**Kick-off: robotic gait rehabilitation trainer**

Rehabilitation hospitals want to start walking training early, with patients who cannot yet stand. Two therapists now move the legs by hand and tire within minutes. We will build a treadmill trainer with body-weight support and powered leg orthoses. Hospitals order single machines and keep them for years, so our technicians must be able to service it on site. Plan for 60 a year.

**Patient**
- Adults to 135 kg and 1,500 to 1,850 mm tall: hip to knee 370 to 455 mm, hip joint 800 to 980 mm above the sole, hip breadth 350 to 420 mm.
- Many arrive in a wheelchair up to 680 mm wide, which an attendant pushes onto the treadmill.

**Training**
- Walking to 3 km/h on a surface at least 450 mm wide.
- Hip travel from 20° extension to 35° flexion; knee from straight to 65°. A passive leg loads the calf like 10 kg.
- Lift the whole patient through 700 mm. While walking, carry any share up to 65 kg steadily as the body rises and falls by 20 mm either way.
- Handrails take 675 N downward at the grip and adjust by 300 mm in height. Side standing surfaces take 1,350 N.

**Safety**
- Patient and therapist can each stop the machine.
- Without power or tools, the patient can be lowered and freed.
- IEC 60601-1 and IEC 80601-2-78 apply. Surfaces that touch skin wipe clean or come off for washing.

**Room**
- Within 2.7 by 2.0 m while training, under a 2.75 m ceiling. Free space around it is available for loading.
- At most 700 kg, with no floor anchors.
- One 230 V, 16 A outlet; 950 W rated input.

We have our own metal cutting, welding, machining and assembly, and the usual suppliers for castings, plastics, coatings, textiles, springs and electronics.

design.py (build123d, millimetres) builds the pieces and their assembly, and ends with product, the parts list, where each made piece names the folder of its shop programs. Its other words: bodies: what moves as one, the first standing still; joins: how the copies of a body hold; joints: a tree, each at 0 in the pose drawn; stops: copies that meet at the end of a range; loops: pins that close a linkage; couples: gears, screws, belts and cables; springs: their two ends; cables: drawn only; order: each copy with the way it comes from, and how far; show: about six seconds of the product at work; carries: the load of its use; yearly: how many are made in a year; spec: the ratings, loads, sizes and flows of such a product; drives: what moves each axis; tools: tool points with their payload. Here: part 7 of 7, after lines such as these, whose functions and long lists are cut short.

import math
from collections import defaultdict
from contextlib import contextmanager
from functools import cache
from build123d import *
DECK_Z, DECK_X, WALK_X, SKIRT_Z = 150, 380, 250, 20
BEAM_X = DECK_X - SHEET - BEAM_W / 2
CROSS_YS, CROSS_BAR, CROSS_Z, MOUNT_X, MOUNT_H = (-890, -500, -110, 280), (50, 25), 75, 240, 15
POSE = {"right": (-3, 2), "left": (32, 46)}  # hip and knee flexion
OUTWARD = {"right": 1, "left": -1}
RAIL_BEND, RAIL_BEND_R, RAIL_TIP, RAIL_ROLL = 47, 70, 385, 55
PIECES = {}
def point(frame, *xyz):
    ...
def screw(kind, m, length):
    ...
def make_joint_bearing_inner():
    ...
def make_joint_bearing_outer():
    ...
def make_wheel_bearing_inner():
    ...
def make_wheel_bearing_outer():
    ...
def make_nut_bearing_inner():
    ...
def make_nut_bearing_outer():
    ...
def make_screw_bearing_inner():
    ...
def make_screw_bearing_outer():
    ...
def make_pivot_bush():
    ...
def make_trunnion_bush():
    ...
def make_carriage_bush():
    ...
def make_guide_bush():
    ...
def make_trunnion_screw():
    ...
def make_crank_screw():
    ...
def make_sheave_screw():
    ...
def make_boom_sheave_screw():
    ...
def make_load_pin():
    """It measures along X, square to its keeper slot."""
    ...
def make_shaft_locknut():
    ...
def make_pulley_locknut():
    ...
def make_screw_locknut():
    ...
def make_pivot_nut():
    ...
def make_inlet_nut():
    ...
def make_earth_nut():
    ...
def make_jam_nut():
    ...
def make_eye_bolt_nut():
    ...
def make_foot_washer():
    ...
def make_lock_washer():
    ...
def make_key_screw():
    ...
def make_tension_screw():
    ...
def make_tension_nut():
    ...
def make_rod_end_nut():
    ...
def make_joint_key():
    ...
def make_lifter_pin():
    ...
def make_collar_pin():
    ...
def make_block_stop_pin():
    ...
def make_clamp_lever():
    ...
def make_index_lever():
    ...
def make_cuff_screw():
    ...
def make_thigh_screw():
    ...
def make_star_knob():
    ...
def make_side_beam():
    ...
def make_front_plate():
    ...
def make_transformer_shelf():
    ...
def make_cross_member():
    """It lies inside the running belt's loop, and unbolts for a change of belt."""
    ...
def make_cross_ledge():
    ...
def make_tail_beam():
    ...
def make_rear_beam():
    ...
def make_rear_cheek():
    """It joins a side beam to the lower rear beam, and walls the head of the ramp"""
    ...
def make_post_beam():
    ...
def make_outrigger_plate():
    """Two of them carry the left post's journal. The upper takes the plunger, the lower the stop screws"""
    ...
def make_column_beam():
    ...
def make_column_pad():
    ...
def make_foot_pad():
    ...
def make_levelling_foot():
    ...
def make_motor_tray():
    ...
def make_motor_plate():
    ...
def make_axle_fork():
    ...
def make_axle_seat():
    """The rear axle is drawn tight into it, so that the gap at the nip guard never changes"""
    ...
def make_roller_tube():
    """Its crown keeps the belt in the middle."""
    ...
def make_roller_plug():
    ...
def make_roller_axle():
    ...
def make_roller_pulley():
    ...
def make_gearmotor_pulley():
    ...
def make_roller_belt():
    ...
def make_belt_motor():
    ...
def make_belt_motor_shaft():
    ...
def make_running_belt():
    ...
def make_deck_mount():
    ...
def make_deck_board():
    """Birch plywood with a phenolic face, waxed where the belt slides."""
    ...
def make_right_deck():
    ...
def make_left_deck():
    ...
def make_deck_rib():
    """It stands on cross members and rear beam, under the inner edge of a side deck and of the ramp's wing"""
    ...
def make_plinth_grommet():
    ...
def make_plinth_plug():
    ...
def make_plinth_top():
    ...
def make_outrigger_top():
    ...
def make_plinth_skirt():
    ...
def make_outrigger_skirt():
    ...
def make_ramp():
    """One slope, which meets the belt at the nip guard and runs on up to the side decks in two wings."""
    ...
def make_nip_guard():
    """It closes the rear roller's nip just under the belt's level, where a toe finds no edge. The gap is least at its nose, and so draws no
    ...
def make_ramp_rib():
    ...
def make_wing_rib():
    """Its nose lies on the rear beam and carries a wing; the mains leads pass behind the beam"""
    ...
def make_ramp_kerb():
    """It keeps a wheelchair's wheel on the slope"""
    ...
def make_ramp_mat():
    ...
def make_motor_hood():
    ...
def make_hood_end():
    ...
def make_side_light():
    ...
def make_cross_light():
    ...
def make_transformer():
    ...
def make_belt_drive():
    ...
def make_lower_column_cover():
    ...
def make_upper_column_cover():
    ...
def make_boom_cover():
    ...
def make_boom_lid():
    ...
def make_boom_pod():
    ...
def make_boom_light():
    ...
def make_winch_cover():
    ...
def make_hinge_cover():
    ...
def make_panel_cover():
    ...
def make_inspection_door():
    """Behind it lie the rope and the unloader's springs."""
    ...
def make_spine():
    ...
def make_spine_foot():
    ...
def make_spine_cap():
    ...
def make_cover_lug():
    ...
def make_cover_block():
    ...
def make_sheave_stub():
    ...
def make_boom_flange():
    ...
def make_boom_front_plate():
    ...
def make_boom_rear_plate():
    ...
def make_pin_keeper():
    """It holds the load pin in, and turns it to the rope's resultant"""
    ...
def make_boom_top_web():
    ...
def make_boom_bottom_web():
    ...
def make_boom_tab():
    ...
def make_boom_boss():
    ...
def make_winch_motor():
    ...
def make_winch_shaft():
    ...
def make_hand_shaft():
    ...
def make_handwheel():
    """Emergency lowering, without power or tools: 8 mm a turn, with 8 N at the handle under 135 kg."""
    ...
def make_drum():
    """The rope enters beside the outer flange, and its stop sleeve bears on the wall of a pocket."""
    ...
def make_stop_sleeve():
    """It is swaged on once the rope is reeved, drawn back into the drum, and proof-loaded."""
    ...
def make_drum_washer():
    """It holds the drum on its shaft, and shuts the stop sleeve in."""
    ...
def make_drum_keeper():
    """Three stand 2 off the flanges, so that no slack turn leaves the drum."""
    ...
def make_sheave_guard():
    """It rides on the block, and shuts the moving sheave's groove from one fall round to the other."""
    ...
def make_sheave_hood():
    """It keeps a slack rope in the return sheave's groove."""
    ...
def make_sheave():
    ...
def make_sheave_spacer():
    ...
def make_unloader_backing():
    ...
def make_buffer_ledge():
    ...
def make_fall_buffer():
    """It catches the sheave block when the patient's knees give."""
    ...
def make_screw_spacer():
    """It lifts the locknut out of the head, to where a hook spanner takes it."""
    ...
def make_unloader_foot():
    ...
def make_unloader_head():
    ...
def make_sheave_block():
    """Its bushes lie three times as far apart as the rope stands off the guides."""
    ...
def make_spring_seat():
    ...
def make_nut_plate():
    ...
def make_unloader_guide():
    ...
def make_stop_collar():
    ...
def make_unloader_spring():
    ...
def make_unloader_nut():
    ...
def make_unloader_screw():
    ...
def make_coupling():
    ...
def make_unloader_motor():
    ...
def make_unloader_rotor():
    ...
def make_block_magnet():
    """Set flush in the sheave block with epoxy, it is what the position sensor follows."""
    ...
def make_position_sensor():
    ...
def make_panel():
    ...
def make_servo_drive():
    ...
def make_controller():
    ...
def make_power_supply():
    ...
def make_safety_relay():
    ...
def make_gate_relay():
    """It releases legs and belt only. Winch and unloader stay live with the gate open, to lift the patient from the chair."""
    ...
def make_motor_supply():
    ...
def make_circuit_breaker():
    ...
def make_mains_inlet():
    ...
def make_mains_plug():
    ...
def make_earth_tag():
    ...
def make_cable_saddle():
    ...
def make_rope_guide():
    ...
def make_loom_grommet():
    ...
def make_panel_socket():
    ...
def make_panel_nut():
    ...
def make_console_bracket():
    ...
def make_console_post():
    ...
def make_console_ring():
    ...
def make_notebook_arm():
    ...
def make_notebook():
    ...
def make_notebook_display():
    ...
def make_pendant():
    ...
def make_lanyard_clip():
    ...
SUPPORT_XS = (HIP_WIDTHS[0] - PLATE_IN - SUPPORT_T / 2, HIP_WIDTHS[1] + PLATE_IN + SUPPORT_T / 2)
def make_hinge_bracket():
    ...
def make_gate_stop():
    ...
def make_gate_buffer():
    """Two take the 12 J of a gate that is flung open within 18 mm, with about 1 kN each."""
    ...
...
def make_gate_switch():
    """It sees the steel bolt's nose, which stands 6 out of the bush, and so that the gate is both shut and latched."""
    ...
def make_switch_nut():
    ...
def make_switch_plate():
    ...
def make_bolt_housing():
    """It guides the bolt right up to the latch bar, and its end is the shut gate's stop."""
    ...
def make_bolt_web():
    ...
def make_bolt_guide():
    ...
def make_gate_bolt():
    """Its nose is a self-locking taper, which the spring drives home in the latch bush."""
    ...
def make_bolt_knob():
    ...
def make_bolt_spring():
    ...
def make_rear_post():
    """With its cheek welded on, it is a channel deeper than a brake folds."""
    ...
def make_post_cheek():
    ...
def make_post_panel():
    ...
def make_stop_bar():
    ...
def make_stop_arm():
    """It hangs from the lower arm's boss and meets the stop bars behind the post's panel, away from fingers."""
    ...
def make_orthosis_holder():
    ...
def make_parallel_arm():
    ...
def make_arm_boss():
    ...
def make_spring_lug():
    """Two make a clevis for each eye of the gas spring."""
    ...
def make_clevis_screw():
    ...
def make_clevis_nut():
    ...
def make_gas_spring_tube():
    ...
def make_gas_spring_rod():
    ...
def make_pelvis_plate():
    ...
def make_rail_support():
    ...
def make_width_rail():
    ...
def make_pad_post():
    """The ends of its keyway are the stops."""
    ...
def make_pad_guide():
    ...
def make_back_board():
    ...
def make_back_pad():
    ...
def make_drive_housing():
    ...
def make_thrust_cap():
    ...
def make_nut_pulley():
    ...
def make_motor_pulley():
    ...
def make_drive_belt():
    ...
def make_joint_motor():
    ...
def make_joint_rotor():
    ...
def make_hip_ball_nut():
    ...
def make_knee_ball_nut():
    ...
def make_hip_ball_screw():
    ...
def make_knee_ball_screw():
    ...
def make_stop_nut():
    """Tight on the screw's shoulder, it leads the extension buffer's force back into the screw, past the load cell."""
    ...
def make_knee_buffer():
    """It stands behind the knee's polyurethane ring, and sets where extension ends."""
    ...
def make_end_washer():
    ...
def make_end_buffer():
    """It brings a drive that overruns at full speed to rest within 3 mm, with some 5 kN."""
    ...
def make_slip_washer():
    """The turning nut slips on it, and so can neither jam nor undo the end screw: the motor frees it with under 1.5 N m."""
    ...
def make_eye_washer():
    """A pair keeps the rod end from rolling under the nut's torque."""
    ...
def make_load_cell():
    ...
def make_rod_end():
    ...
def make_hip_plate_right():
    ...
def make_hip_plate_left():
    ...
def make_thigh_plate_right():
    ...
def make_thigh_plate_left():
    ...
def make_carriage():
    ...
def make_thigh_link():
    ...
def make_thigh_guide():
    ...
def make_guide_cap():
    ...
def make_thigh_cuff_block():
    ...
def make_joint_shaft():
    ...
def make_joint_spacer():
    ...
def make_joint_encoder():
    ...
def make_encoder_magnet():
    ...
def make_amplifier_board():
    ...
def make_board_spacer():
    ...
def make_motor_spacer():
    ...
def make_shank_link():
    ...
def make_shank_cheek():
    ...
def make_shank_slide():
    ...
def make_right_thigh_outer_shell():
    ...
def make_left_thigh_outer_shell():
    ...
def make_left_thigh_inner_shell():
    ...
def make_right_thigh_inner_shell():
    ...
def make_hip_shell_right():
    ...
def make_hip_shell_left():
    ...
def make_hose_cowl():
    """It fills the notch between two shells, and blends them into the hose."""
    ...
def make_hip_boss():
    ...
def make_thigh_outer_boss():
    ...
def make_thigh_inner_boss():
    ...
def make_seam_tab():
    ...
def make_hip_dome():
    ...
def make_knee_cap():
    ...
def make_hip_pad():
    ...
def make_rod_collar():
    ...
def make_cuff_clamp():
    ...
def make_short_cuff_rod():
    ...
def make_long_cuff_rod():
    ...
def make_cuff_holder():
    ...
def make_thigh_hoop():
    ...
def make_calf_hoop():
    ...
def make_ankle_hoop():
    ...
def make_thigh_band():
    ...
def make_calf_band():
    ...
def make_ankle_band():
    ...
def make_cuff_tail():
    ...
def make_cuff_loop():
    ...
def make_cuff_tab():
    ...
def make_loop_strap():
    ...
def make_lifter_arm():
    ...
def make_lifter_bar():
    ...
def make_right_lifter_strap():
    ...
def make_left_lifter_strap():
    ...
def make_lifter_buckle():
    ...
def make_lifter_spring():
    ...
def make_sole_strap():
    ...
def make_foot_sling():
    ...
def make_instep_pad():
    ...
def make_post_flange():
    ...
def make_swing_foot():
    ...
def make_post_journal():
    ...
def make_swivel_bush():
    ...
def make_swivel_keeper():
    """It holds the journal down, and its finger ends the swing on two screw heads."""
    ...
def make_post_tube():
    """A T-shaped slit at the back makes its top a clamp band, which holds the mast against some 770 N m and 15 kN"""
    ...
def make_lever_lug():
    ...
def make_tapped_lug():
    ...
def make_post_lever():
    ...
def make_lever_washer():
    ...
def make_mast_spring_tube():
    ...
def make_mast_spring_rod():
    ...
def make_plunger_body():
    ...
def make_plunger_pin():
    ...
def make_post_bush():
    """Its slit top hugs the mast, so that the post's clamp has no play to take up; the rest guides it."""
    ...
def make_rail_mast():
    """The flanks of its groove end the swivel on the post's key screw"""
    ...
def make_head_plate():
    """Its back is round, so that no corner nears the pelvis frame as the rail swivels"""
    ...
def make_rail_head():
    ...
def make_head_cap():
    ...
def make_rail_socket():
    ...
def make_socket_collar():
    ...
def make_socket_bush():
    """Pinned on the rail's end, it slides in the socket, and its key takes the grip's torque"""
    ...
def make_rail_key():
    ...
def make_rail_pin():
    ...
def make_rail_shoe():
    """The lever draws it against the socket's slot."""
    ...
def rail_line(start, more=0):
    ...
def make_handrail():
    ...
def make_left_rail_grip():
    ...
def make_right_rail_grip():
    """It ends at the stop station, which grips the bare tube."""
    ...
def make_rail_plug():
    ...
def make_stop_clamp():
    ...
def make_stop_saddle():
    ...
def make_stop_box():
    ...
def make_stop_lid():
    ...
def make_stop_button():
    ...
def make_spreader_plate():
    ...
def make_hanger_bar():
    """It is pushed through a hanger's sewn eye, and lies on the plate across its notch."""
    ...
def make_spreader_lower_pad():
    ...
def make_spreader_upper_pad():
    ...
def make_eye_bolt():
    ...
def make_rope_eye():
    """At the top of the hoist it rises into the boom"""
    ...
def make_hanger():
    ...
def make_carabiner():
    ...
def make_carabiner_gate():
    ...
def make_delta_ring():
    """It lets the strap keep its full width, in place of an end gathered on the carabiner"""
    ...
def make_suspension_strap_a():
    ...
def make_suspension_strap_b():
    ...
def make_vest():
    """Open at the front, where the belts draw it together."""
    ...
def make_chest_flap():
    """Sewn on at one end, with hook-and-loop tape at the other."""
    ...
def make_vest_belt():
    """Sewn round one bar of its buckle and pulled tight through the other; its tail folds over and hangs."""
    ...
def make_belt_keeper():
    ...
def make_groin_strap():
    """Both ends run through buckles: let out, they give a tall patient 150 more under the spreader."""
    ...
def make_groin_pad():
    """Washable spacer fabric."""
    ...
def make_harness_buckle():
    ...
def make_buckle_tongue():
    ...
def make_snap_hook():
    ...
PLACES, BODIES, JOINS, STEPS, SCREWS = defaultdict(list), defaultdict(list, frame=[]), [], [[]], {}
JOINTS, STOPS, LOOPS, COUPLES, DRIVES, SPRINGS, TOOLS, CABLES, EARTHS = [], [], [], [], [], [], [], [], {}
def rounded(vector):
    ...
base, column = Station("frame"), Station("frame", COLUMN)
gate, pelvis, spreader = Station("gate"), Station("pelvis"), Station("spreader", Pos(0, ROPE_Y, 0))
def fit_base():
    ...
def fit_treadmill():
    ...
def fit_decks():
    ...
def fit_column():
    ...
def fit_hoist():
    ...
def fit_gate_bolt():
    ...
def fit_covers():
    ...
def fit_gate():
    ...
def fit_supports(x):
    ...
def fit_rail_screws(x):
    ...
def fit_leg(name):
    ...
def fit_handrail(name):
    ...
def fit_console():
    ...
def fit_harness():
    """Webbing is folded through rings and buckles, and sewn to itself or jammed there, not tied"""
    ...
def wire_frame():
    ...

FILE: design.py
def fit_all():
    fit_base()
    fit_treadmill()
    fit_decks()
    fit_column()
    fit_hoist()
    fit_gate_bolt()
    fit_covers()
    fit_gate()
    for name in OUTWARD:
        fit_leg(name)
    fit_supports(SUPPORT_XS[1])
    fit_rail_screws(SUPPORT_XS[1])
    for name in OUTWARD:
        fit_handrail(name)
    fit_console()
    fit_harness()
    wire_frame()


def tree_order(joints, body="frame"):
    """Each joint after the one that carries it."""
    return [j for joint in joints if joint["on"] == body for j in (joint, *tree_order(joints, joint["moves"]))]


# Hip and knee through one stride. Even on the longest leg the toe pushes off on the deck board.
GAIT = [(32, 6), (24, 16), (9, 8), (-7, 6), (-12, 8), (6, 45), (28, 58), (37, 24)]


def gait_show():
    steps = [{"move": {"winch": -60, "unloader": -40, "parallelogram": 3}, "seconds": 1}]
    for k in range(2 * len(GAIT)):
        move = {"belt": 170 * (k + 1), "parallelogram": 3 + (k % 4 < 2), "winch": -60 - 9 * (k % 4 < 2)}
        for name, phase in (("right", 3), ("left", 7)):
            for joint, angle, pose in zip(("hip", "knee"), GAIT[(k + phase) % len(GAIT)], POSE[name]):
                move[f"{name} {joint}"] = angle - pose
        steps.append({"move": move, "seconds": 0.3, "steady": True})
    return steps


fit_all()

if __name__ == "__main__":
    assembly = Compound(children=[
        *[at * make_rear_beam() for at in PLACES["Rear beam"]],  # Rear beam
        *[at * make_axle_seat() for at in PLACES["Axle seat"]],  # Axle seat
        *[at * make_rear_cheek() for at in PLACES["Rear cheek"]],  # Rear cheek
        *[at * make_side_beam() for at in PLACES["Side beam"]],  # Side beam
        *[at * make_tail_beam() for at in PLACES["Tail beam"]],  # Tail beam
        *[at * make_post_beam() for at in PLACES["Post beam"]],  # Post beam
        *[at * make_column_beam() for at in PLACES["Column beam"]],  # Column beam
        *[at * make_column_pad() for at in PLACES["Column pad"]],  # Column pad
        *[at * make_outrigger_plate() for at in PLACES["Outrigger plate"]],  # Outrigger plate
        *[at * make_transformer_shelf() for at in PLACES["Transformer shelf"]],  # Transformer shelf
        *[at * make_cross_ledge() for at in PLACES["Cross ledge"]],  # Cross ledge
        *[at * make_axle_fork() for at in PLACES["Axle fork"]],  # Axle fork
        *[at * make_front_plate() for at in PLACES["Front plate"]],  # Front plate
        *[at * make_foot_pad() for at in PLACES["Foot pad"]],  # Foot pad
        *[at * make_jam_nut() for at in PLACES["Jam nut"]],  # Jam nut
        *[at * make_levelling_foot() for at in PLACES["Levelling foot"]],  # Levelling foot
        *[at * make_tension_screw() for at in PLACES["Tension screw"]],  # Tension screw
        *[at * make_tension_nut() for at in PLACES["Tension nut"]],  # Tension nut
        *[at * make_roller_tube() for at in PLACES["Roller tube"]],  # Roller tube
        *[at * make_roller_plug() for at in PLACES["Roller plug"]],  # Roller plug
        *[at * make_wheel_bearing_outer() for at in PLACES["Wheel bearing outer"]],  # Wheel bearing outer
        *[at * make_wheel_bearing_inner() for at in PLACES["Wheel bearing inner"]],  # Wheel bearing inner
        *[at * make_roller_axle() for at in PLACES["Roller axle"]],  # Roller axle
        *[at * make_roller_pulley() for at in PLACES["Roller pulley"]],  # Roller pulley
        *[at * screw("Cap", 5, 25) for at in PLACES["Cap screw M5x25"]],  # Cap screw M5x25
        *[at * screw("Cap", 8, 60) for at in PLACES["Cap screw M8x60"]],  # Cap screw M8x60
        *[at * make_cross_member() for at in PLACES["Cross member"]],  # Cross member
        *[at * screw("Cap", 10, 40) for at in PLACES["Cap screw M10x40"]],  # Cap screw M10x40
        *[at * make_deck_mount() for at in PLACES["Deck mount"]],  # Deck mount
        *[at * make_deck_board() for at in PLACES["Deck board"]],  # Deck board
        *[at * screw("Sunk", 6, 25) for at in PLACES["Sunk screw M6x25"]],  # Sunk screw M6x25
        *[at * make_running_belt() for at in PLACES["Running belt"]],  # Running belt
        *[at * make_right_deck() for at in PLACES["Right deck"]],  # Right deck
        *[at * make_deck_rib() for at in PLACES["Deck rib"]],  # Deck rib
        *[at * screw("Button", 5, 8) for at in PLACES["Button screw M5x8"]],  # Button screw M5x8
        *[at * make_side_light() for at in PLACES["Side light"]],  # Side light
        *[at * make_left_deck() for at in PLACES["Left deck"]],  # Left deck
        *[at * make_motor_tray() for at in PLACES["Motor tray"]],  # Motor tray

        *[at * make_motor_plate() for at in PLACES["Motor plate"]],  # Motor plate
        *[at * screw("Cap", 6, 30) for at in PLACES["Cap screw M6x30"]],  # Cap screw M6x30
        *[at * make_earth_tag() for at in PLACES["Earth tag"]],  # Earth tag
        *[at * make_belt_motor() for at in PLACES["Belt motor"]],  # Belt motor
        *[at * make_belt_motor_shaft() for at in PLACES["Belt motor shaft"]],  # Belt motor shaft
        *[at * screw("Button", 6, 20) for at in PLACES["Button screw M6x20"]],  # Button screw M6x20
        *[at * make_gearmotor_pulley() for at in PLACES["Gearmotor pulley"]],  # Gearmotor pulley
        *[at * make_roller_belt() for at in PLACES["Roller belt"]],  # Roller belt
        *[at * make_transformer() for at in PLACES["Transformer"]],  # Transformer
        *[at * make_belt_drive() for at in PLACES["Belt drive"]],  # Belt drive
        *[at * screw("Button", 4, 6) for at in PLACES["Button screw M4x6"]],  # Button screw M4x6
        *[at * make_ramp() for at in PLACES["Ramp"]],  # Ramp
        *[at * make_nip_guard() for at in PLACES["Nip guard"]],  # Nip guard
        *[at * make_ramp_rib() for at in PLACES["Ramp rib"]],  # Ramp rib
        *[at * make_wing_rib() for at in PLACES["Wing rib"]],  # Wing rib
        *[at * make_ramp_kerb() for at in PLACES["Ramp kerb"]],  # Ramp kerb
        *[at * make_ramp_mat() for at in PLACES["Ramp mat"]],  # Ramp mat
        *[at * make_cross_light() for at in PLACES["Cross light"]],  # Cross light
        *[at * make_plinth_top() for at in PLACES["Plinth top"]],  # Plinth top
        *[at * make_plinth_skirt() for at in PLACES["Plinth skirt"]],  # Plinth skirt
        *[at * make_outrigger_top() for at in PLACES["Outrigger top"]],  # Outrigger top
        *[at * make_outrigger_skirt() for at in PLACES["Outrigger skirt"]],  # Outrigger skirt
        *[at * screw("Button", 5, 12) for at in PLACES["Button screw M5x12"]],  # Button screw M5x12
        *[at * make_plinth_grommet() for at in PLACES["Plinth grommet"]],  # Plinth grommet
        *[at * make_motor_hood() for at in PLACES["Motor hood"]],  # Motor hood
        *[at * make_hood_end() for at in PLACES["Hood end"]],  # Hood end
        *[at * screw("Button", 5, 10) for at in PLACES["Button screw M5x10"]],  # Button screw M5x10
        *[at * make_earth_nut() for at in PLACES["Earth nut"]],  # Earth nut
        *[at * make_spine() for at in PLACES["Spine"]],  # Spine
        *[at * make_spine_foot() for at in PLACES["Spine foot"]],  # Spine foot
        *[at * make_spine_cap() for at in PLACES["Spine cap"]],  # Spine cap
        *[at * make_cover_lug() for at in PLACES["Cover lug"]],  # Cover lug
        *[at * make_hinge_bracket() for at in PLACES["Hinge bracket"]],  # Hinge bracket
        *[at * make_bolt_guide() for at in PLACES["Bolt guide"]],  # Bolt guide
        *[at * make_bolt_web() for at in PLACES["Bolt web"]],  # Bolt web
        *[at * make_bolt_housing() for at in PLACES["Bolt housing"]],  # Bolt housing
        *[at * make_sheave_stub() for at in PLACES["Sheave stub"]],  # Sheave stub
        *[at * make_sheave_hood() for at in PLACES["Sheave hood"]],  # Sheave hood
        *[at * make_foot_washer() for at in PLACES["Foot washer"]],  # Foot washer
        *[at * screw("Cap", 16, 40) for at in PLACES["Cap screw M16x40"]],  # Cap screw M16x40
        *[at * make_boom_flange() for at in PLACES["Boom flange"]],  # Boom flange
        *[at * make_boom_front_plate() for at in PLACES["Boom front plate"]],  # Boom front plate
        *[at * make_boom_bottom_web() for at in PLACES["Boom bottom web"]],  # Boom bottom web
        *[at * make_boom_top_web() for at in PLACES["Boom top web"]],  # Boom top web
        *[at * make_boom_rear_plate() for at in PLACES["Boom rear plate"]],  # Boom rear plate
        *[at * make_boom_tab() for at in PLACES["Boom tab"]],  # Boom tab
        *[at * screw("Cap", 12, 30) for at in PLACES["Cap screw M12x30"]],  # Cap screw M12x30
        *[at * make_sheave() for at in PLACES["Sheave"]],  # Sheave
        *[at * make_sheave_spacer() for at in PLACES["Sheave spacer"]],  # Sheave spacer
        *[at * make_boom_sheave_screw() for at in PLACES["Boom sheave screw"]],  # Boom sheave screw
        *[at * make_load_pin() for at in PLACES["Load pin"]],  # Load pin
        *[at * make_pin_keeper() for at in PLACES["Pin keeper"]],  # Pin keeper
        *[at * screw("Cap", 6, 14) for at in PLACES["Cap screw M6x14"]],  # Cap screw M6x14
        *[at * make_sheave_screw() for at in PLACES["Sheave screw"]],  # Sheave screw
        *[at * make_winch_motor() for at in PLACES["Winch motor"]],  # Winch motor
        *[at * make_winch_shaft() for at in PLACES["Winch shaft"]],  # Winch shaft
        *[at * make_hand_shaft() for at in PLACES["Hand shaft"]],  # Hand shaft
        *[at * screw("Cap", 8, 16) for at in PLACES["Cap screw M8x16"]],  # Cap screw M8x16
        *[at * make_drum() for at in PLACES["Drum"]],  # Drum
        *[at * make_stop_sleeve() for at in PLACES["Stop sleeve"]],  # Stop sleeve
        *[at * make_drum_washer() for at in PLACES["Drum washer"]],  # Drum washer
        *[at * screw("Cap", 8, 20) for at in PLACES["Cap screw M8x20"]],  # Cap screw M8x20
        *[at * make_drum_keeper() for at in PLACES["Drum keeper"]],  # Drum keeper
        *[at * make_unloader_foot() for at in PLACES["Unloader foot"]],  # Unloader foot
        *[at * make_unloader_guide() for at in PLACES["Unloader guide"]],  # Unloader guide
        *[at * make_sheave_block() for at in PLACES["Sheave block"]],  # Sheave block
        *[at * make_guide_bush() for at in PLACES["Guide bush"]],  # Guide bush
        *[at * make_block_stop_pin() for at in PLACES["Block stop pin"]],  # Block stop pin
        *[at * make_block_magnet() for at in PLACES["Block magnet"]],  # Block magnet
        *[at * make_spring_seat() for at in PLACES["Spring seat"]],  # Spring seat
        *[at * make_unloader_spring() for at in PLACES["Unloader spring"]],  # Unloader spring
        *[at * make_nut_plate() for at in PLACES["Nut plate"]],  # Nut plate
        *[at * make_unloader_nut() for at in PLACES["Unloader nut"]],  # Unloader nut
        *[at * make_unloader_screw() for at in PLACES["Unloader screw"]],  # Unloader screw
        *[at * screw("Cap", 5, 20) for at in PLACES["Cap screw M5x20"]],  # Cap screw M5x20
        *[at * make_stop_collar() for at in PLACES["Stop collar"]],  # Stop collar
        *[at * make_unloader_head() for at in PLACES["Unloader head"]],  # Unloader head
        *[at * make_screw_bearing_outer() for at in PLACES["Screw bearing outer"]],  # Screw bearing outer
        *[at * make_screw_bearing_inner() for at in PLACES["Screw bearing inner"]],  # Screw bearing inner
        *[at * make_screw_spacer() for at in PLACES["Screw spacer"]],  # Screw spacer
        *[at * make_screw_locknut() for at in PLACES["Screw locknut"]],  # Screw locknut
        *[at * make_unloader_backing() for at in PLACES["Unloader backing"]],  # Unloader backing
        *[at * make_buffer_ledge() for at in PLACES["Buffer ledge"]],  # Buffer ledge
        *[at * make_fall_buffer() for at in PLACES["Fall buffer"]],  # Fall buffer
        *[at * screw("Sunk", 6, 20) for at in PLACES["Sunk screw M6x20"]],  # Sunk screw M6x20
        *[at * make_coupling() for at in PLACES["Coupling"]],  # Coupling
        *[at * make_motor_spacer() for at in PLACES["Motor spacer"]],  # Motor spacer
        *[at * make_unloader_motor() for at in PLACES["Unloader motor"]],  # Unloader motor
        *[at * make_unloader_rotor() for at in PLACES["Unloader rotor"]],  # Unloader rotor
        *[at * screw("Cap", 5, 16) for at in PLACES["Cap screw M5x16"]],  # Cap screw M5x16
        *[at * make_position_sensor() for at in PLACES["Position sensor"]],  # Position sensor
        *[at * screw("Button", 3, 8) for at in PLACES["Button screw M3x8"]],  # Button screw M3x8
        *[at * screw("Cap", 10, 20) for at in PLACES["Cap screw M10x20"]],  # Cap screw M10x20
        *[at * make_sheave_guard() for at in PLACES["Sheave guard"]],  # Sheave guard
        *[at * make_bolt_spring() for at in PLACES["Bolt spring"]],  # Bolt spring
        *[at * make_gate_bolt() for at in PLACES["Gate bolt"]],  # Gate bolt
        *[at * make_bolt_knob() for at in PLACES["Bolt knob"]],  # Bolt knob
        *[at * make_panel() for at in PLACES["Panel"]],  # Panel
        *[at * make_servo_drive() for at in PLACES["Servo drive"]],  # Servo drive
        *[at * make_controller() for at in PLACES["Controller"]],  # Controller
        *[at * make_power_supply() for at in PLACES["Power supply"]],  # Power supply
        *[at * make_safety_relay() for at in PLACES["Safety relay"]],  # Safety relay
        *[at * make_motor_supply() for at in PLACES["Motor supply"]],  # Motor supply
        *[at * make_circuit_breaker() for at in PLACES["Circuit breaker"]],  # Circuit breaker
        *[at * make_gate_relay() for at in PLACES["Gate relay"]],  # Gate relay
        *[at * make_lower_column_cover() for at in PLACES["Lower column cover"]],  # Lower column cover
        *[at * make_cover_block() for at in PLACES["Cover block"]],  # Cover block
        *[at * screw("Button", 5, 20) for at in PLACES["Button screw M5x20"]],  # Button screw M5x20
        *[at * make_boom_cover() for at in PLACES["Boom cover"]],  # Boom cover
        *[at * make_boom_boss() for at in PLACES["Boom boss"]],  # Boom boss
        *[at * make_boom_light() for at in PLACES["Boom light"]],  # Boom light
        *[at * make_rope_guide() for at in PLACES["Rope guide"]],  # Rope guide
        *[at * make_boom_pod() for at in PLACES["Boom pod"]],  # Boom pod
        *[at * make_upper_column_cover() for at in PLACES["Upper column cover"]],  # Upper column cover
        *[at * make_plinth_plug() for at in PLACES["Plinth plug"]],  # Plinth plug
        *[at * make_winch_cover() for at in PLACES["Winch cover"]],  # Winch cover
        *[at * make_mains_inlet() for at in PLACES["Mains inlet"]],  # Mains inlet
        *[at * screw("Button", 4, 12) for at in PLACES["Button screw M4x12"]],  # Button screw M4x12
        *[at * make_inlet_nut() for at in PLACES["Inlet nut"]],  # Inlet nut
        *[at * make_mains_plug() for at in PLACES["Mains plug"]],  # Mains plug
        *[at * make_panel_cover() for at in PLACES["Panel cover"]],  # Panel cover
        *[at * make_inspection_door() for at in PLACES["Inspection door"]],  # Inspection door
        *[at * screw("Button", 3, 6) for at in PLACES["Button screw M3x6"]],  # Button screw M3x6
        *[at * make_hinge_cover() for at in PLACES["Hinge cover"]],  # Hinge cover
        *[at * make_console_bracket() for at in PLACES["Console bracket"]],  # Console bracket
        *[at * screw("Button", 6, 12) for at in PLACES["Button screw M6x12"]],  # Button screw M6x12
        *[at * make_loom_grommet() for at in PLACES["Loom grommet"]],  # Loom grommet
        *[at * make_panel_socket() for at in PLACES["Panel socket"]],  # Panel socket
        *[at * make_panel_nut() for at in PLACES["Panel nut"]],  # Panel nut
        *[at * make_handwheel() for at in PLACES["Handwheel"]],  # Handwheel
        *[at * screw("Button", 6, 16) for at in PLACES["Button screw M6x16"]],  # Button screw M6x16
        *[at * make_boom_lid() for at in PLACES["Boom lid"]],  # Boom lid
        *[at * make_hinge_post() for at in PLACES["Hinge post"]],  # Hinge post
        *[at * make_hinge_end() for at in PLACES["Hinge end"]],  # Hinge end
        *[at * make_gate_arm() for at in PLACES["Gate arm"]],  # Gate arm
        *[at * make_rear_post() for at in PLACES["Rear post"]],  # Rear post
        *[at * make_latch_bar() for at in PLACES["Latch bar"]],  # Latch bar
        *[at * make_spring_lug() for at in PLACES["Spring lug"]],  # Spring lug
        *[at * make_post_cheek() for at in PLACES["Post cheek"]],  # Post cheek
        *[at * make_post_panel() for at in PLACES["Post panel"]],  # Post panel
        *[at * make_pivot_bush() for at in PLACES["Pivot bush"]],  # Pivot bush
        *[at * make_latch_bush() for at in PLACES["Latch bush"]],  # Latch bush
        *[at * make_switch_plate() for at in PLACES["Switch plate"]],  # Switch plate
        *[at * make_gate_switch() for at in PLACES["Gate switch"]],  # Gate switch
        *[at * make_switch_nut() for at in PLACES["Switch nut"]],  # Switch nut
        *[at * make_brake_washer() for at in PLACES["Brake washer"]],  # Brake washer
        *[at * make_hinge_pin() for at in PLACES["Hinge pin"]],  # Hinge pin
        *[at * make_pivot_washer() for at in PLACES["Pivot washer"]],  # Pivot washer
        *[at * make_pivot_nut() for at in PLACES["Pivot nut"]],  # Pivot nut
        *[at * make_gate_stop() for at in PLACES["Gate stop"]],  # Gate stop
        *[at * screw("Cap", 8, 35) for at in PLACES["Cap screw M8x35"]],  # Cap screw M8x35
        *[at * make_gate_buffer() for at in PLACES["Gate buffer"]],  # Gate buffer
        *[at * make_parallel_arm() for at in PLACES["Parallel arm"]],  # Parallel arm
        *[at * make_arm_boss() for at in PLACES["Arm boss"]],  # Arm boss
        *[at * make_stop_arm() for at in PLACES["Stop arm"]],  # Stop arm
        *[at * make_pivot_pin() for at in PLACES["Pivot pin"]],  # Pivot pin
        *[at * make_lock_washer() for at in PLACES["Lock washer"]],  # Lock washer
        *[at * make_index_lever() for at in PLACES["Index lever"]],  # Index lever
        *[at * make_orthosis_holder() for at in PLACES["Orthosis holder"]],  # Orthosis holder
        *[at * make_pelvis_plate() for at in PLACES["Pelvis plate"]],  # Pelvis plate
        *[at * make_pad_guide() for at in PLACES["Pad guide"]],  # Pad guide
        *[at * screw("Cap", 6, 25) for at in PLACES["Cap screw M6x25"]],  # Cap screw M6x25
        *[at * make_rail_support() for at in PLACES["Rail support"]],  # Rail support
        *[at * screw("Cap", 8, 30) for at in PLACES["Cap screw M8x30"]],  # Cap screw M8x30
        *[at * make_width_rail() for at in PLACES["Width rail"]],  # Width rail
        *[at * screw("Set", 6, 10) for at in PLACES["Set screw M6x10"]],  # Set screw M6x10
        *[at * make_pad_post() for at in PLACES["Pad post"]],  # Pad post
        *[at * make_key_screw() for at in PLACES["Key screw"]],  # Key screw
        *[at * make_clamp_lever() for at in PLACES["Clamp lever"]],  # Clamp lever
        *[at * make_back_board() for at in PLACES["Back board"]],  # Back board
        *[at * screw("Sunk", 8, 25) for at in PLACES["Sunk screw M8x25"]],  # Sunk screw M8x25
        *[at * make_back_pad() for at in PLACES["Back pad"]],  # Back pad
        *[at * make_cable_saddle() for at in PLACES["Cable saddle"]],  # Cable saddle
        *[at * make_gas_spring_tube() for at in PLACES["Gas spring tube"]],  # Gas spring tube
        *[at * make_gas_spring_rod() for at in PLACES["Gas spring rod"]],  # Gas spring rod
        *[at * make_clevis_screw() for at in PLACES["Clevis screw"]],  # Clevis screw
        *[at * make_clevis_nut() for at in PLACES["Clevis nut"]],  # Clevis nut
        *[at * make_stop_bar() for at in PLACES["Stop bar"]],  # Stop bar
        *[at * make_hip_plate_right() for at in PLACES["Hip plate right"]],  # Hip plate right
        *[at * make_trunnion_bush() for at in PLACES["Trunnion bush"]],  # Trunnion bush
        *[at * make_joint_bearing_outer() for at in PLACES["Joint bearing outer"]],  # Joint bearing outer
        *[at * make_joint_bearing_inner() for at in PLACES["Joint bearing inner"]],  # Joint bearing inner
        *[at * make_joint_shaft() for at in PLACES["Joint shaft"]],  # Joint shaft
        *[at * make_joint_spacer() for at in PLACES["Joint spacer"]],  # Joint spacer
        *[at * make_joint_key() for at in PLACES["Joint key"]],  # Joint key
        *[at * make_thigh_link() for at in PLACES["Thigh link"]],  # Thigh link
        *[at * make_drive_housing() for at in PLACES["Drive housing"]],  # Drive housing
        *[at * make_nut_bearing_outer() for at in PLACES["Nut bearing outer"]],  # Nut bearing outer
        *[at * make_nut_bearing_inner() for at in PLACES["Nut bearing inner"]],  # Nut bearing inner
        *[at * make_thrust_cap() for at in PLACES["Thrust cap"]],  # Thrust cap
        *[at * screw("Button", 4, 10) for at in PLACES["Button screw M4x10"]],  # Button screw M4x10
        *[at * make_nut_pulley() for at in PLACES["Nut pulley"]],  # Nut pulley
        *[at * make_pulley_locknut() for at in PLACES["Pulley locknut"]],  # Pulley locknut
        *[at * make_joint_motor() for at in PLACES["Joint motor"]],  # Joint motor
        *[at * make_joint_rotor() for at in PLACES["Joint rotor"]],  # Joint rotor
        *[at * screw("Button", 5, 16) for at in PLACES["Button screw M5x16"]],  # Button screw M5x16
        *[at * make_motor_pulley() for at in PLACES["Motor pulley"]],  # Motor pulley
        *[at * make_drive_belt() for at in PLACES["Drive belt"]],  # Drive belt
        *[at * make_hip_ball_nut() for at in PLACES["Hip ball nut"]],  # Hip ball nut
        *[at * make_hip_ball_screw() for at in PLACES["Hip ball screw"]],  # Hip ball screw
        *[at * make_slip_washer() for at in PLACES["Slip washer"]],  # Slip washer
        *[at * make_end_buffer() for at in PLACES["End buffer"]],  # End buffer
        *[at * make_end_washer() for at in PLACES["End washer"]],  # End washer
        *[at * screw("Button", 8, 20) for at in PLACES["Button screw M8x20"]],  # Button screw M8x20
        *[at * make_stop_nut() for at in PLACES["Stop nut"]],  # Stop nut
        *[at * make_load_cell() for at in PLACES["Load cell"]],  # Load cell
        *[at * make_rod_end() for at in PLACES["Rod end"]],  # Rod end
        *[at * make_rod_end_nut() for at in PLACES["Rod end nut"]],  # Rod end nut
        *[at * make_eye_washer() for at in PLACES["Eye washer"]],  # Eye washer
        *[at * make_crank_screw() for at in PLACES["Crank screw"]],  # Crank screw
        *[at * make_carriage() for at in PLACES["Carriage"]],  # Carriage
        *[at * make_carriage_bush() for at in PLACES["Carriage bush"]],  # Carriage bush
        *[at * make_hip_plate_left() for at in PLACES["Hip plate left"]],  # Hip plate left
        *[at * make_shaft_locknut() for at in PLACES["Shaft locknut"]],  # Shaft locknut
        *[at * make_trunnion_screw() for at in PLACES["Trunnion screw"]],  # Trunnion screw
        *[at * make_encoder_magnet() for at in PLACES["Encoder magnet"]],  # Encoder magnet
        *[at * make_joint_encoder() for at in PLACES["Joint encoder"]],  # Joint encoder
        *[at * make_hip_shell_left() for at in PLACES["Hip shell left"]],  # Hip shell left
        *[at * make_hip_boss() for at in PLACES["Hip boss"]],  # Hip boss
        *[at * make_hip_pad() for at in PLACES["Hip pad"]],  # Hip pad
        *[at * make_seam_tab() for at in PLACES["Seam tab"]],  # Seam tab
        *[at * make_hose_cowl() for at in PLACES["Hose cowl"]],  # Hose cowl
        *[at * screw("Button", 3, 16) for at in PLACES["Button screw M3x16"]],  # Button screw M3x16
        *[at * make_hip_shell_right() for at in PLACES["Hip shell right"]],  # Hip shell right
        *[at * make_hip_dome() for at in PLACES["Hip dome"]],  # Hip dome
        *[at * screw("Sunk", 3, 10) for at in PLACES["Sunk screw M3x10"]],  # Sunk screw M3x10
        *[at * screw("Cap", 5, 8) for at in PLACES["Cap screw M5x8"]],  # Cap screw M5x8
        *[at * make_thigh_plate_left() for at in PLACES["Thigh plate left"]],  # Thigh plate left
        *[at * make_shank_link() for at in PLACES["Shank link"]],  # Shank link
        *[at * make_knee_ball_nut() for at in PLACES["Knee ball nut"]],  # Knee ball nut
        *[at * make_knee_ball_screw() for at in PLACES["Knee ball screw"]],  # Knee ball screw
        *[at * make_knee_buffer() for at in PLACES["Knee buffer"]],  # Knee buffer
        *[at * make_thigh_guide() for at in PLACES["Thigh guide"]],  # Thigh guide
        *[at * make_guide_cap() for at in PLACES["Guide cap"]],  # Guide cap
        *[at * make_thigh_cuff_block() for at in PLACES["Thigh cuff block"]],  # Thigh cuff block
        *[at * make_thigh_plate_right() for at in PLACES["Thigh plate right"]],  # Thigh plate right
        *[at * make_shank_slide() for at in PLACES["Shank slide"]],  # Shank slide
        *[at * make_shank_cheek() for at in PLACES["Shank cheek"]],  # Shank cheek
        *[at * screw("Button", 6, 10) for at in PLACES["Button screw M6x10"]],  # Button screw M6x10
        *[at * make_star_knob() for at in PLACES["Star knob"]],  # Star knob
        *[at * make_board_spacer() for at in PLACES["Board spacer"]],  # Board spacer
        *[at * make_amplifier_board() for at in PLACES["Amplifier board"]],  # Amplifier board
        *[at * screw("Button", 3, 5) for at in PLACES["Button screw M3x5"]],  # Button screw M3x5
        *[at * make_right_thigh_inner_shell() for at in PLACES["Right thigh inner shell"]],  # Right thigh inner shell
        *[at * make_thigh_inner_boss() for at in PLACES["Thigh inner boss"]],  # Thigh inner boss
        *[at * make_knee_cap() for at in PLACES["Knee cap"]],  # Knee cap
        *[at * screw("Button", 3, 30) for at in PLACES["Button screw M3x30"]],  # Button screw M3x30
        *[at * make_short_cuff_rod() for at in PLACES["Short cuff rod"]],  # Short cuff rod
        *[at * make_cuff_holder() for at in PLACES["Cuff holder"]],  # Cuff holder
        *[at * make_thigh_hoop() for at in PLACES["Thigh hoop"]],  # Thigh hoop
        *[at * make_cuff_loop() for at in PLACES["Cuff loop"]],  # Cuff loop
        *[at * make_thigh_band() for at in PLACES["Thigh band"]],  # Thigh band
        *[at * make_cuff_tab() for at in PLACES["Cuff tab"]],  # Cuff tab
        *[at * make_right_thigh_outer_shell() for at in PLACES["Right thigh outer shell"]],  # Right thigh outer shell
        *[at * make_thigh_outer_boss() for at in PLACES["Thigh outer boss"]],  # Thigh outer boss
        *[at * screw("Button", 3, 20) for at in PLACES["Button screw M3x20"]],  # Button screw M3x20
        *[at * make_thigh_screw() for at in PLACES["Thigh screw"]],  # Thigh screw
        *[at * make_cuff_screw() for at in PLACES["Cuff screw"]],  # Cuff screw
        *[at * make_cuff_clamp() for at in PLACES["Cuff clamp"]],  # Cuff clamp
        *[at * make_rod_collar() for at in PLACES["Rod collar"]],  # Rod collar
        *[at * screw("Cap", 5, 35) for at in PLACES["Cap screw M5x35"]],  # Cap screw M5x35
        *[at * make_calf_hoop() for at in PLACES["Calf hoop"]],  # Calf hoop
        *[at * make_calf_band() for at in PLACES["Calf band"]],  # Calf band
        *[at * make_cuff_tail() for at in PLACES["Cuff tail"]],  # Cuff tail
        *[at * make_long_cuff_rod() for at in PLACES["Long cuff rod"]],  # Long cuff rod
        *[at * make_ankle_hoop() for at in PLACES["Ankle hoop"]],  # Ankle hoop
        *[at * make_ankle_band() for at in PLACES["Ankle band"]],  # Ankle band
        *[at * make_lifter_arm() for at in PLACES["Lifter arm"]],  # Lifter arm
        *[at * make_lifter_pin() for at in PLACES["Lifter pin"]],  # Lifter pin
        *[at * make_lifter_bar() for at in PLACES["Lifter bar"]],  # Lifter bar
        *[at * make_lifter_spring() for at in PLACES["Lifter spring"]],  # Lifter spring
        *[at * make_lifter_buckle() for at in PLACES["Lifter buckle"]],  # Lifter buckle
        *[at * make_right_lifter_strap() for at in PLACES["Right lifter strap"]],  # Right lifter strap
        *[at * make_sole_strap() for at in PLACES["Sole strap"]],  # Sole strap
        *[at * make_foot_sling() for at in PLACES["Foot sling"]],  # Foot sling
        *[at * make_instep_pad() for at in PLACES["Instep pad"]],  # Instep pad
        *[at * make_left_thigh_inner_shell() for at in PLACES["Left thigh inner shell"]],  # Left thigh inner shell
        *[at * make_left_thigh_outer_shell() for at in PLACES["Left thigh outer shell"]],  # Left thigh outer shell
        *[at * make_left_lifter_strap() for at in PLACES["Left lifter strap"]],  # Left lifter strap
        *[at * make_post_flange() for at in PLACES["Post flange"]],  # Post flange
        *[at * make_post_tube() for at in PLACES["Post tube"]],  # Post tube
        *[at * make_tapped_lug() for at in PLACES["Tapped lug"]],  # Tapped lug
        *[at * make_lever_lug() for at in PLACES["Lever lug"]],  # Lever lug
        *[at * screw("Cap", 10, 35) for at in PLACES["Cap screw M10x35"]],  # Cap screw M10x35
        *[at * make_rail_mast() for at in PLACES["Rail mast"]],  # Rail mast
        *[at * make_head_plate() for at in PLACES["Head plate"]],  # Head plate
        *[at * make_rail_head() for at in PLACES["Rail head"]],  # Rail head
        *[at * make_rail_socket() for at in PLACES["Rail socket"]],  # Rail socket
        *[at * make_head_cap() for at in PLACES["Head cap"]],  # Head cap
        *[at * make_post_bush() for at in PLACES["Post bush"]],  # Post bush
        *[at * screw("Button", 5, 6) for at in PLACES["Button screw M5x6"]],  # Button screw M5x6
        *[at * make_mast_spring_tube() for at in PLACES["Mast spring tube"]],  # Mast spring tube
        *[at * make_mast_spring_rod() for at in PLACES["Mast spring rod"]],  # Mast spring rod
        *[at * make_lever_washer() for at in PLACES["Lever washer"]],  # Lever washer
        *[at * make_post_lever() for at in PLACES["Post lever"]],  # Post lever
        *[at * make_handrail() for at in PLACES["Handrail"]],  # Handrail
        *[at * make_right_rail_grip() for at in PLACES["Right rail grip"]],  # Right rail grip
        *[at * make_rail_plug() for at in PLACES["Rail plug"]],  # Rail plug
        *[at * make_socket_collar() for at in PLACES["Socket collar"]],  # Socket collar
        *[at * make_socket_bush() for at in PLACES["Socket bush"]],  # Socket bush
        *[at * make_rail_pin() for at in PLACES["Rail pin"]],  # Rail pin
        *[at * make_collar_pin() for at in PLACES["Collar pin"]],  # Collar pin
        *[at * make_rail_key() for at in PLACES["Rail key"]],  # Rail key
        *[at * make_rail_shoe() for at in PLACES["Rail shoe"]],  # Rail shoe
        *[at * make_stop_saddle() for at in PLACES["Stop saddle"]],  # Stop saddle
        *[at * make_stop_box() for at in PLACES["Stop box"]],  # Stop box
        *[at * make_stop_lid() for at in PLACES["Stop lid"]],  # Stop lid
        *[at * make_stop_button() for at in PLACES["Stop button"]],  # Stop button
        *[at * screw("Cap", 4, 20) for at in PLACES["Cap screw M4x20"]],  # Cap screw M4x20
        *[at * make_stop_clamp() for at in PLACES["Stop clamp"]],  # Stop clamp
        *[at * make_swivel_bush() for at in PLACES["Swivel bush"]],  # Swivel bush
        *[at * make_swing_foot() for at in PLACES["Swing foot"]],  # Swing foot
        *[at * make_post_journal() for at in PLACES["Post journal"]],  # Post journal
        *[at * make_swivel_keeper() for at in PLACES["Swivel keeper"]],  # Swivel keeper
        *[at * make_plunger_body() for at in PLACES["Plunger body"]],  # Plunger body
        *[at * make_plunger_pin() for at in PLACES["Plunger pin"]],  # Plunger pin
        *[at * make_left_rail_grip() for at in PLACES["Left rail grip"]],  # Left rail grip
        *[at * make_notebook_arm() for at in PLACES["Notebook arm"]],  # Notebook arm
        *[at * make_console_ring() for at in PLACES["Console ring"]],  # Console ring
        *[at * make_console_post() for at in PLACES["Console post"]],  # Console post
        *[at * screw("Set", 8, 16) for at in PLACES["Set screw M8x16"]],  # Set screw M8x16
        *[at * make_notebook() for at in PLACES["Notebook"]],  # Notebook
        *[at * make_notebook_display() for at in PLACES["Notebook display"]],  # Notebook display
        *[at * make_pendant() for at in PLACES["Pendant"]],  # Pendant
        *[at * make_lanyard_clip() for at in PLACES["Lanyard clip"]],  # Lanyard clip
        *[at * make_spreader_plate() for at in PLACES["Spreader plate"]],  # Spreader plate
        *[at * make_spreader_upper_pad() for at in PLACES["Spreader upper pad"]],  # Spreader upper pad
        *[at * make_eye_bolt() for at in PLACES["Eye bolt"]],  # Eye bolt
        *[at * make_rope_eye() for at in PLACES["Rope eye"]],  # Rope eye
        *[at * make_eye_bolt_nut() for at in PLACES["Eye bolt nut"]],  # Eye bolt nut
        *[at * make_spreader_lower_pad() for at in PLACES["Spreader lower pad"]],  # Spreader lower pad
        *[at * make_carabiner() for at in PLACES["Carabiner"]],  # Carabiner
        *[at * make_hanger() for at in PLACES["Hanger"]],  # Hanger
        *[at * make_delta_ring() for at in PLACES["Delta ring"]],  # Delta ring
        *[at * make_carabiner_gate() for at in PLACES["Carabiner gate"]],  # Carabiner gate
        *[at * make_hanger_bar() for at in PLACES["Hanger bar"]],  # Hanger bar
        *[at * make_harness_buckle() for at in PLACES["Harness buckle"]],  # Harness buckle
        *[at * make_buckle_tongue() for at in PLACES["Buckle tongue"]],  # Buckle tongue
        *[at * make_suspension_strap_a() for at in PLACES["Suspension strap a"]],  # Suspension strap a
        *[at * make_suspension_strap_b() for at in PLACES["Suspension strap b"]],  # Suspension strap b
        *[at * make_groin_strap() for at in PLACES["Groin strap"]],  # Groin strap
        *[at * make_groin_pad() for at in PLACES["Groin pad"]],  # Groin pad
        *[at * make_vest() for at in PLACES["Vest"]],  # Vest
        *[at * make_chest_flap() for at in PLACES["Chest flap"]],  # Chest flap
        *[at * make_vest_belt() for at in PLACES["Vest belt"]],  # Vest belt
        *[at * make_belt_keeper() for at in PLACES["Belt keeper"]],  # Belt keeper
        *[at * make_snap_hook() for at in PLACES["Snap hook"]],  # Snap hook

        *[at * make_loop_strap() for at in PLACES["Loop strap"]],  # Loop strap
    ])

product = {
    "name": "Robotic gait trainer",
    "yearly": 60,
    "pieces": {name: PIECES[name] for name in PLACES},
    "bodies": BODIES,
    "joins": JOINS,  # screws and locknuts of drives, joints, hoist and rollers also get threadlocker
    "joints": tree_order(JOINTS),
    "stops": STOPS,
    "loops": LOOPS,
    "couples": COUPLES,
    "springs": SPRINGS,
    "drives": DRIVES,
    "tools": TOOLS,
    # Rails: 230 V 16 A from the inlet (switch, fuses) to two isolating transformers, and 230 V from each through its own 6 A breaker:
    #   one through the contactor to the belt drive; the other to the 24 V supply and, through the contactor, to the motor supply.
    #   48 V 21 A from the motor supply to the six servo drives, which the controller holds to that sum; no higher voltage leaves the frame.
    #   24 V 6.3 A to controller (1.3 A), relays (0.3 A), lights (1.6 A), and through the controller to brakes (0.8 A) and sensors (0.3 A).
    # Hip and knee motors (7.5 A, 22 peak) with their encoders: servo drives 1 to 4 (12 A, 35 peak), a 6 mm hybrid lead each, along the gate.
    # Winch (5.5 A) and unloader motors (11 A, 33 peak) with brakes, encoders and limits: servo drives 5 and 6, a hybrid lead each.
    # Belt motor (17 A peak) with its encoder: the belt drive under the hood, fed by a power, a bus and a torque-off lead under the frame.
    # Load cells and joint encoders: 3 mm leads to their leg's amplifier board, and its trunk to the controller's analogue inputs.
    # Load pin and position sensor: 3 mm leads to the controller. Notebook, and the pendant's up and down: panel sockets to the controller.
    # Stop button, the pendant's stop and the controller's trip: each to its own input of the safety relay. All drives halt, then it drops
    #   contactor, gate relay and torque-off inputs; the shorted leg motors give way slowly. The handwheel lowers the patient without power.
    # Gate switch: to the gate relay alone, which drops the torque-off inputs of the four leg drives and the belt drive. The contactor stays in,
    #   so with the gate open the pendant runs the winch, hold to run. Once the load pin reads a slack rope, the winch pays out no more.
    # Earth: from the inlet to the spine, and from there to the three back covers, base, motor tray, hood, gate and pelvis plate.
    "cables": CABLES,
    "order": STEPS[0],
    "show": gait_show(),
    "carries": [{"on": ["Deck board-1"], "newtons": 1350}, {"on": ["Spreader plate-1"], "newtons": 1350}],
    "spec": {"grams": 600000, "volts": 230, "watts": 950,
             "loads": [{"on": "Handrail-2", "newtons": 675, "way": [0, 0, -1], "at": rounded(point(PLACES["Handrail"][1], *rail_line(0, -RAIL_TIP / 2)[-1], 0))},
                       {"on": "Left deck-1", "newtons": 1350, "way": [0, 0, -1], "at": [(WALK_X + BEAM_X) / 2, sum(CROSS_YS[1:3]) / 2, DECK_Z]}]},
}
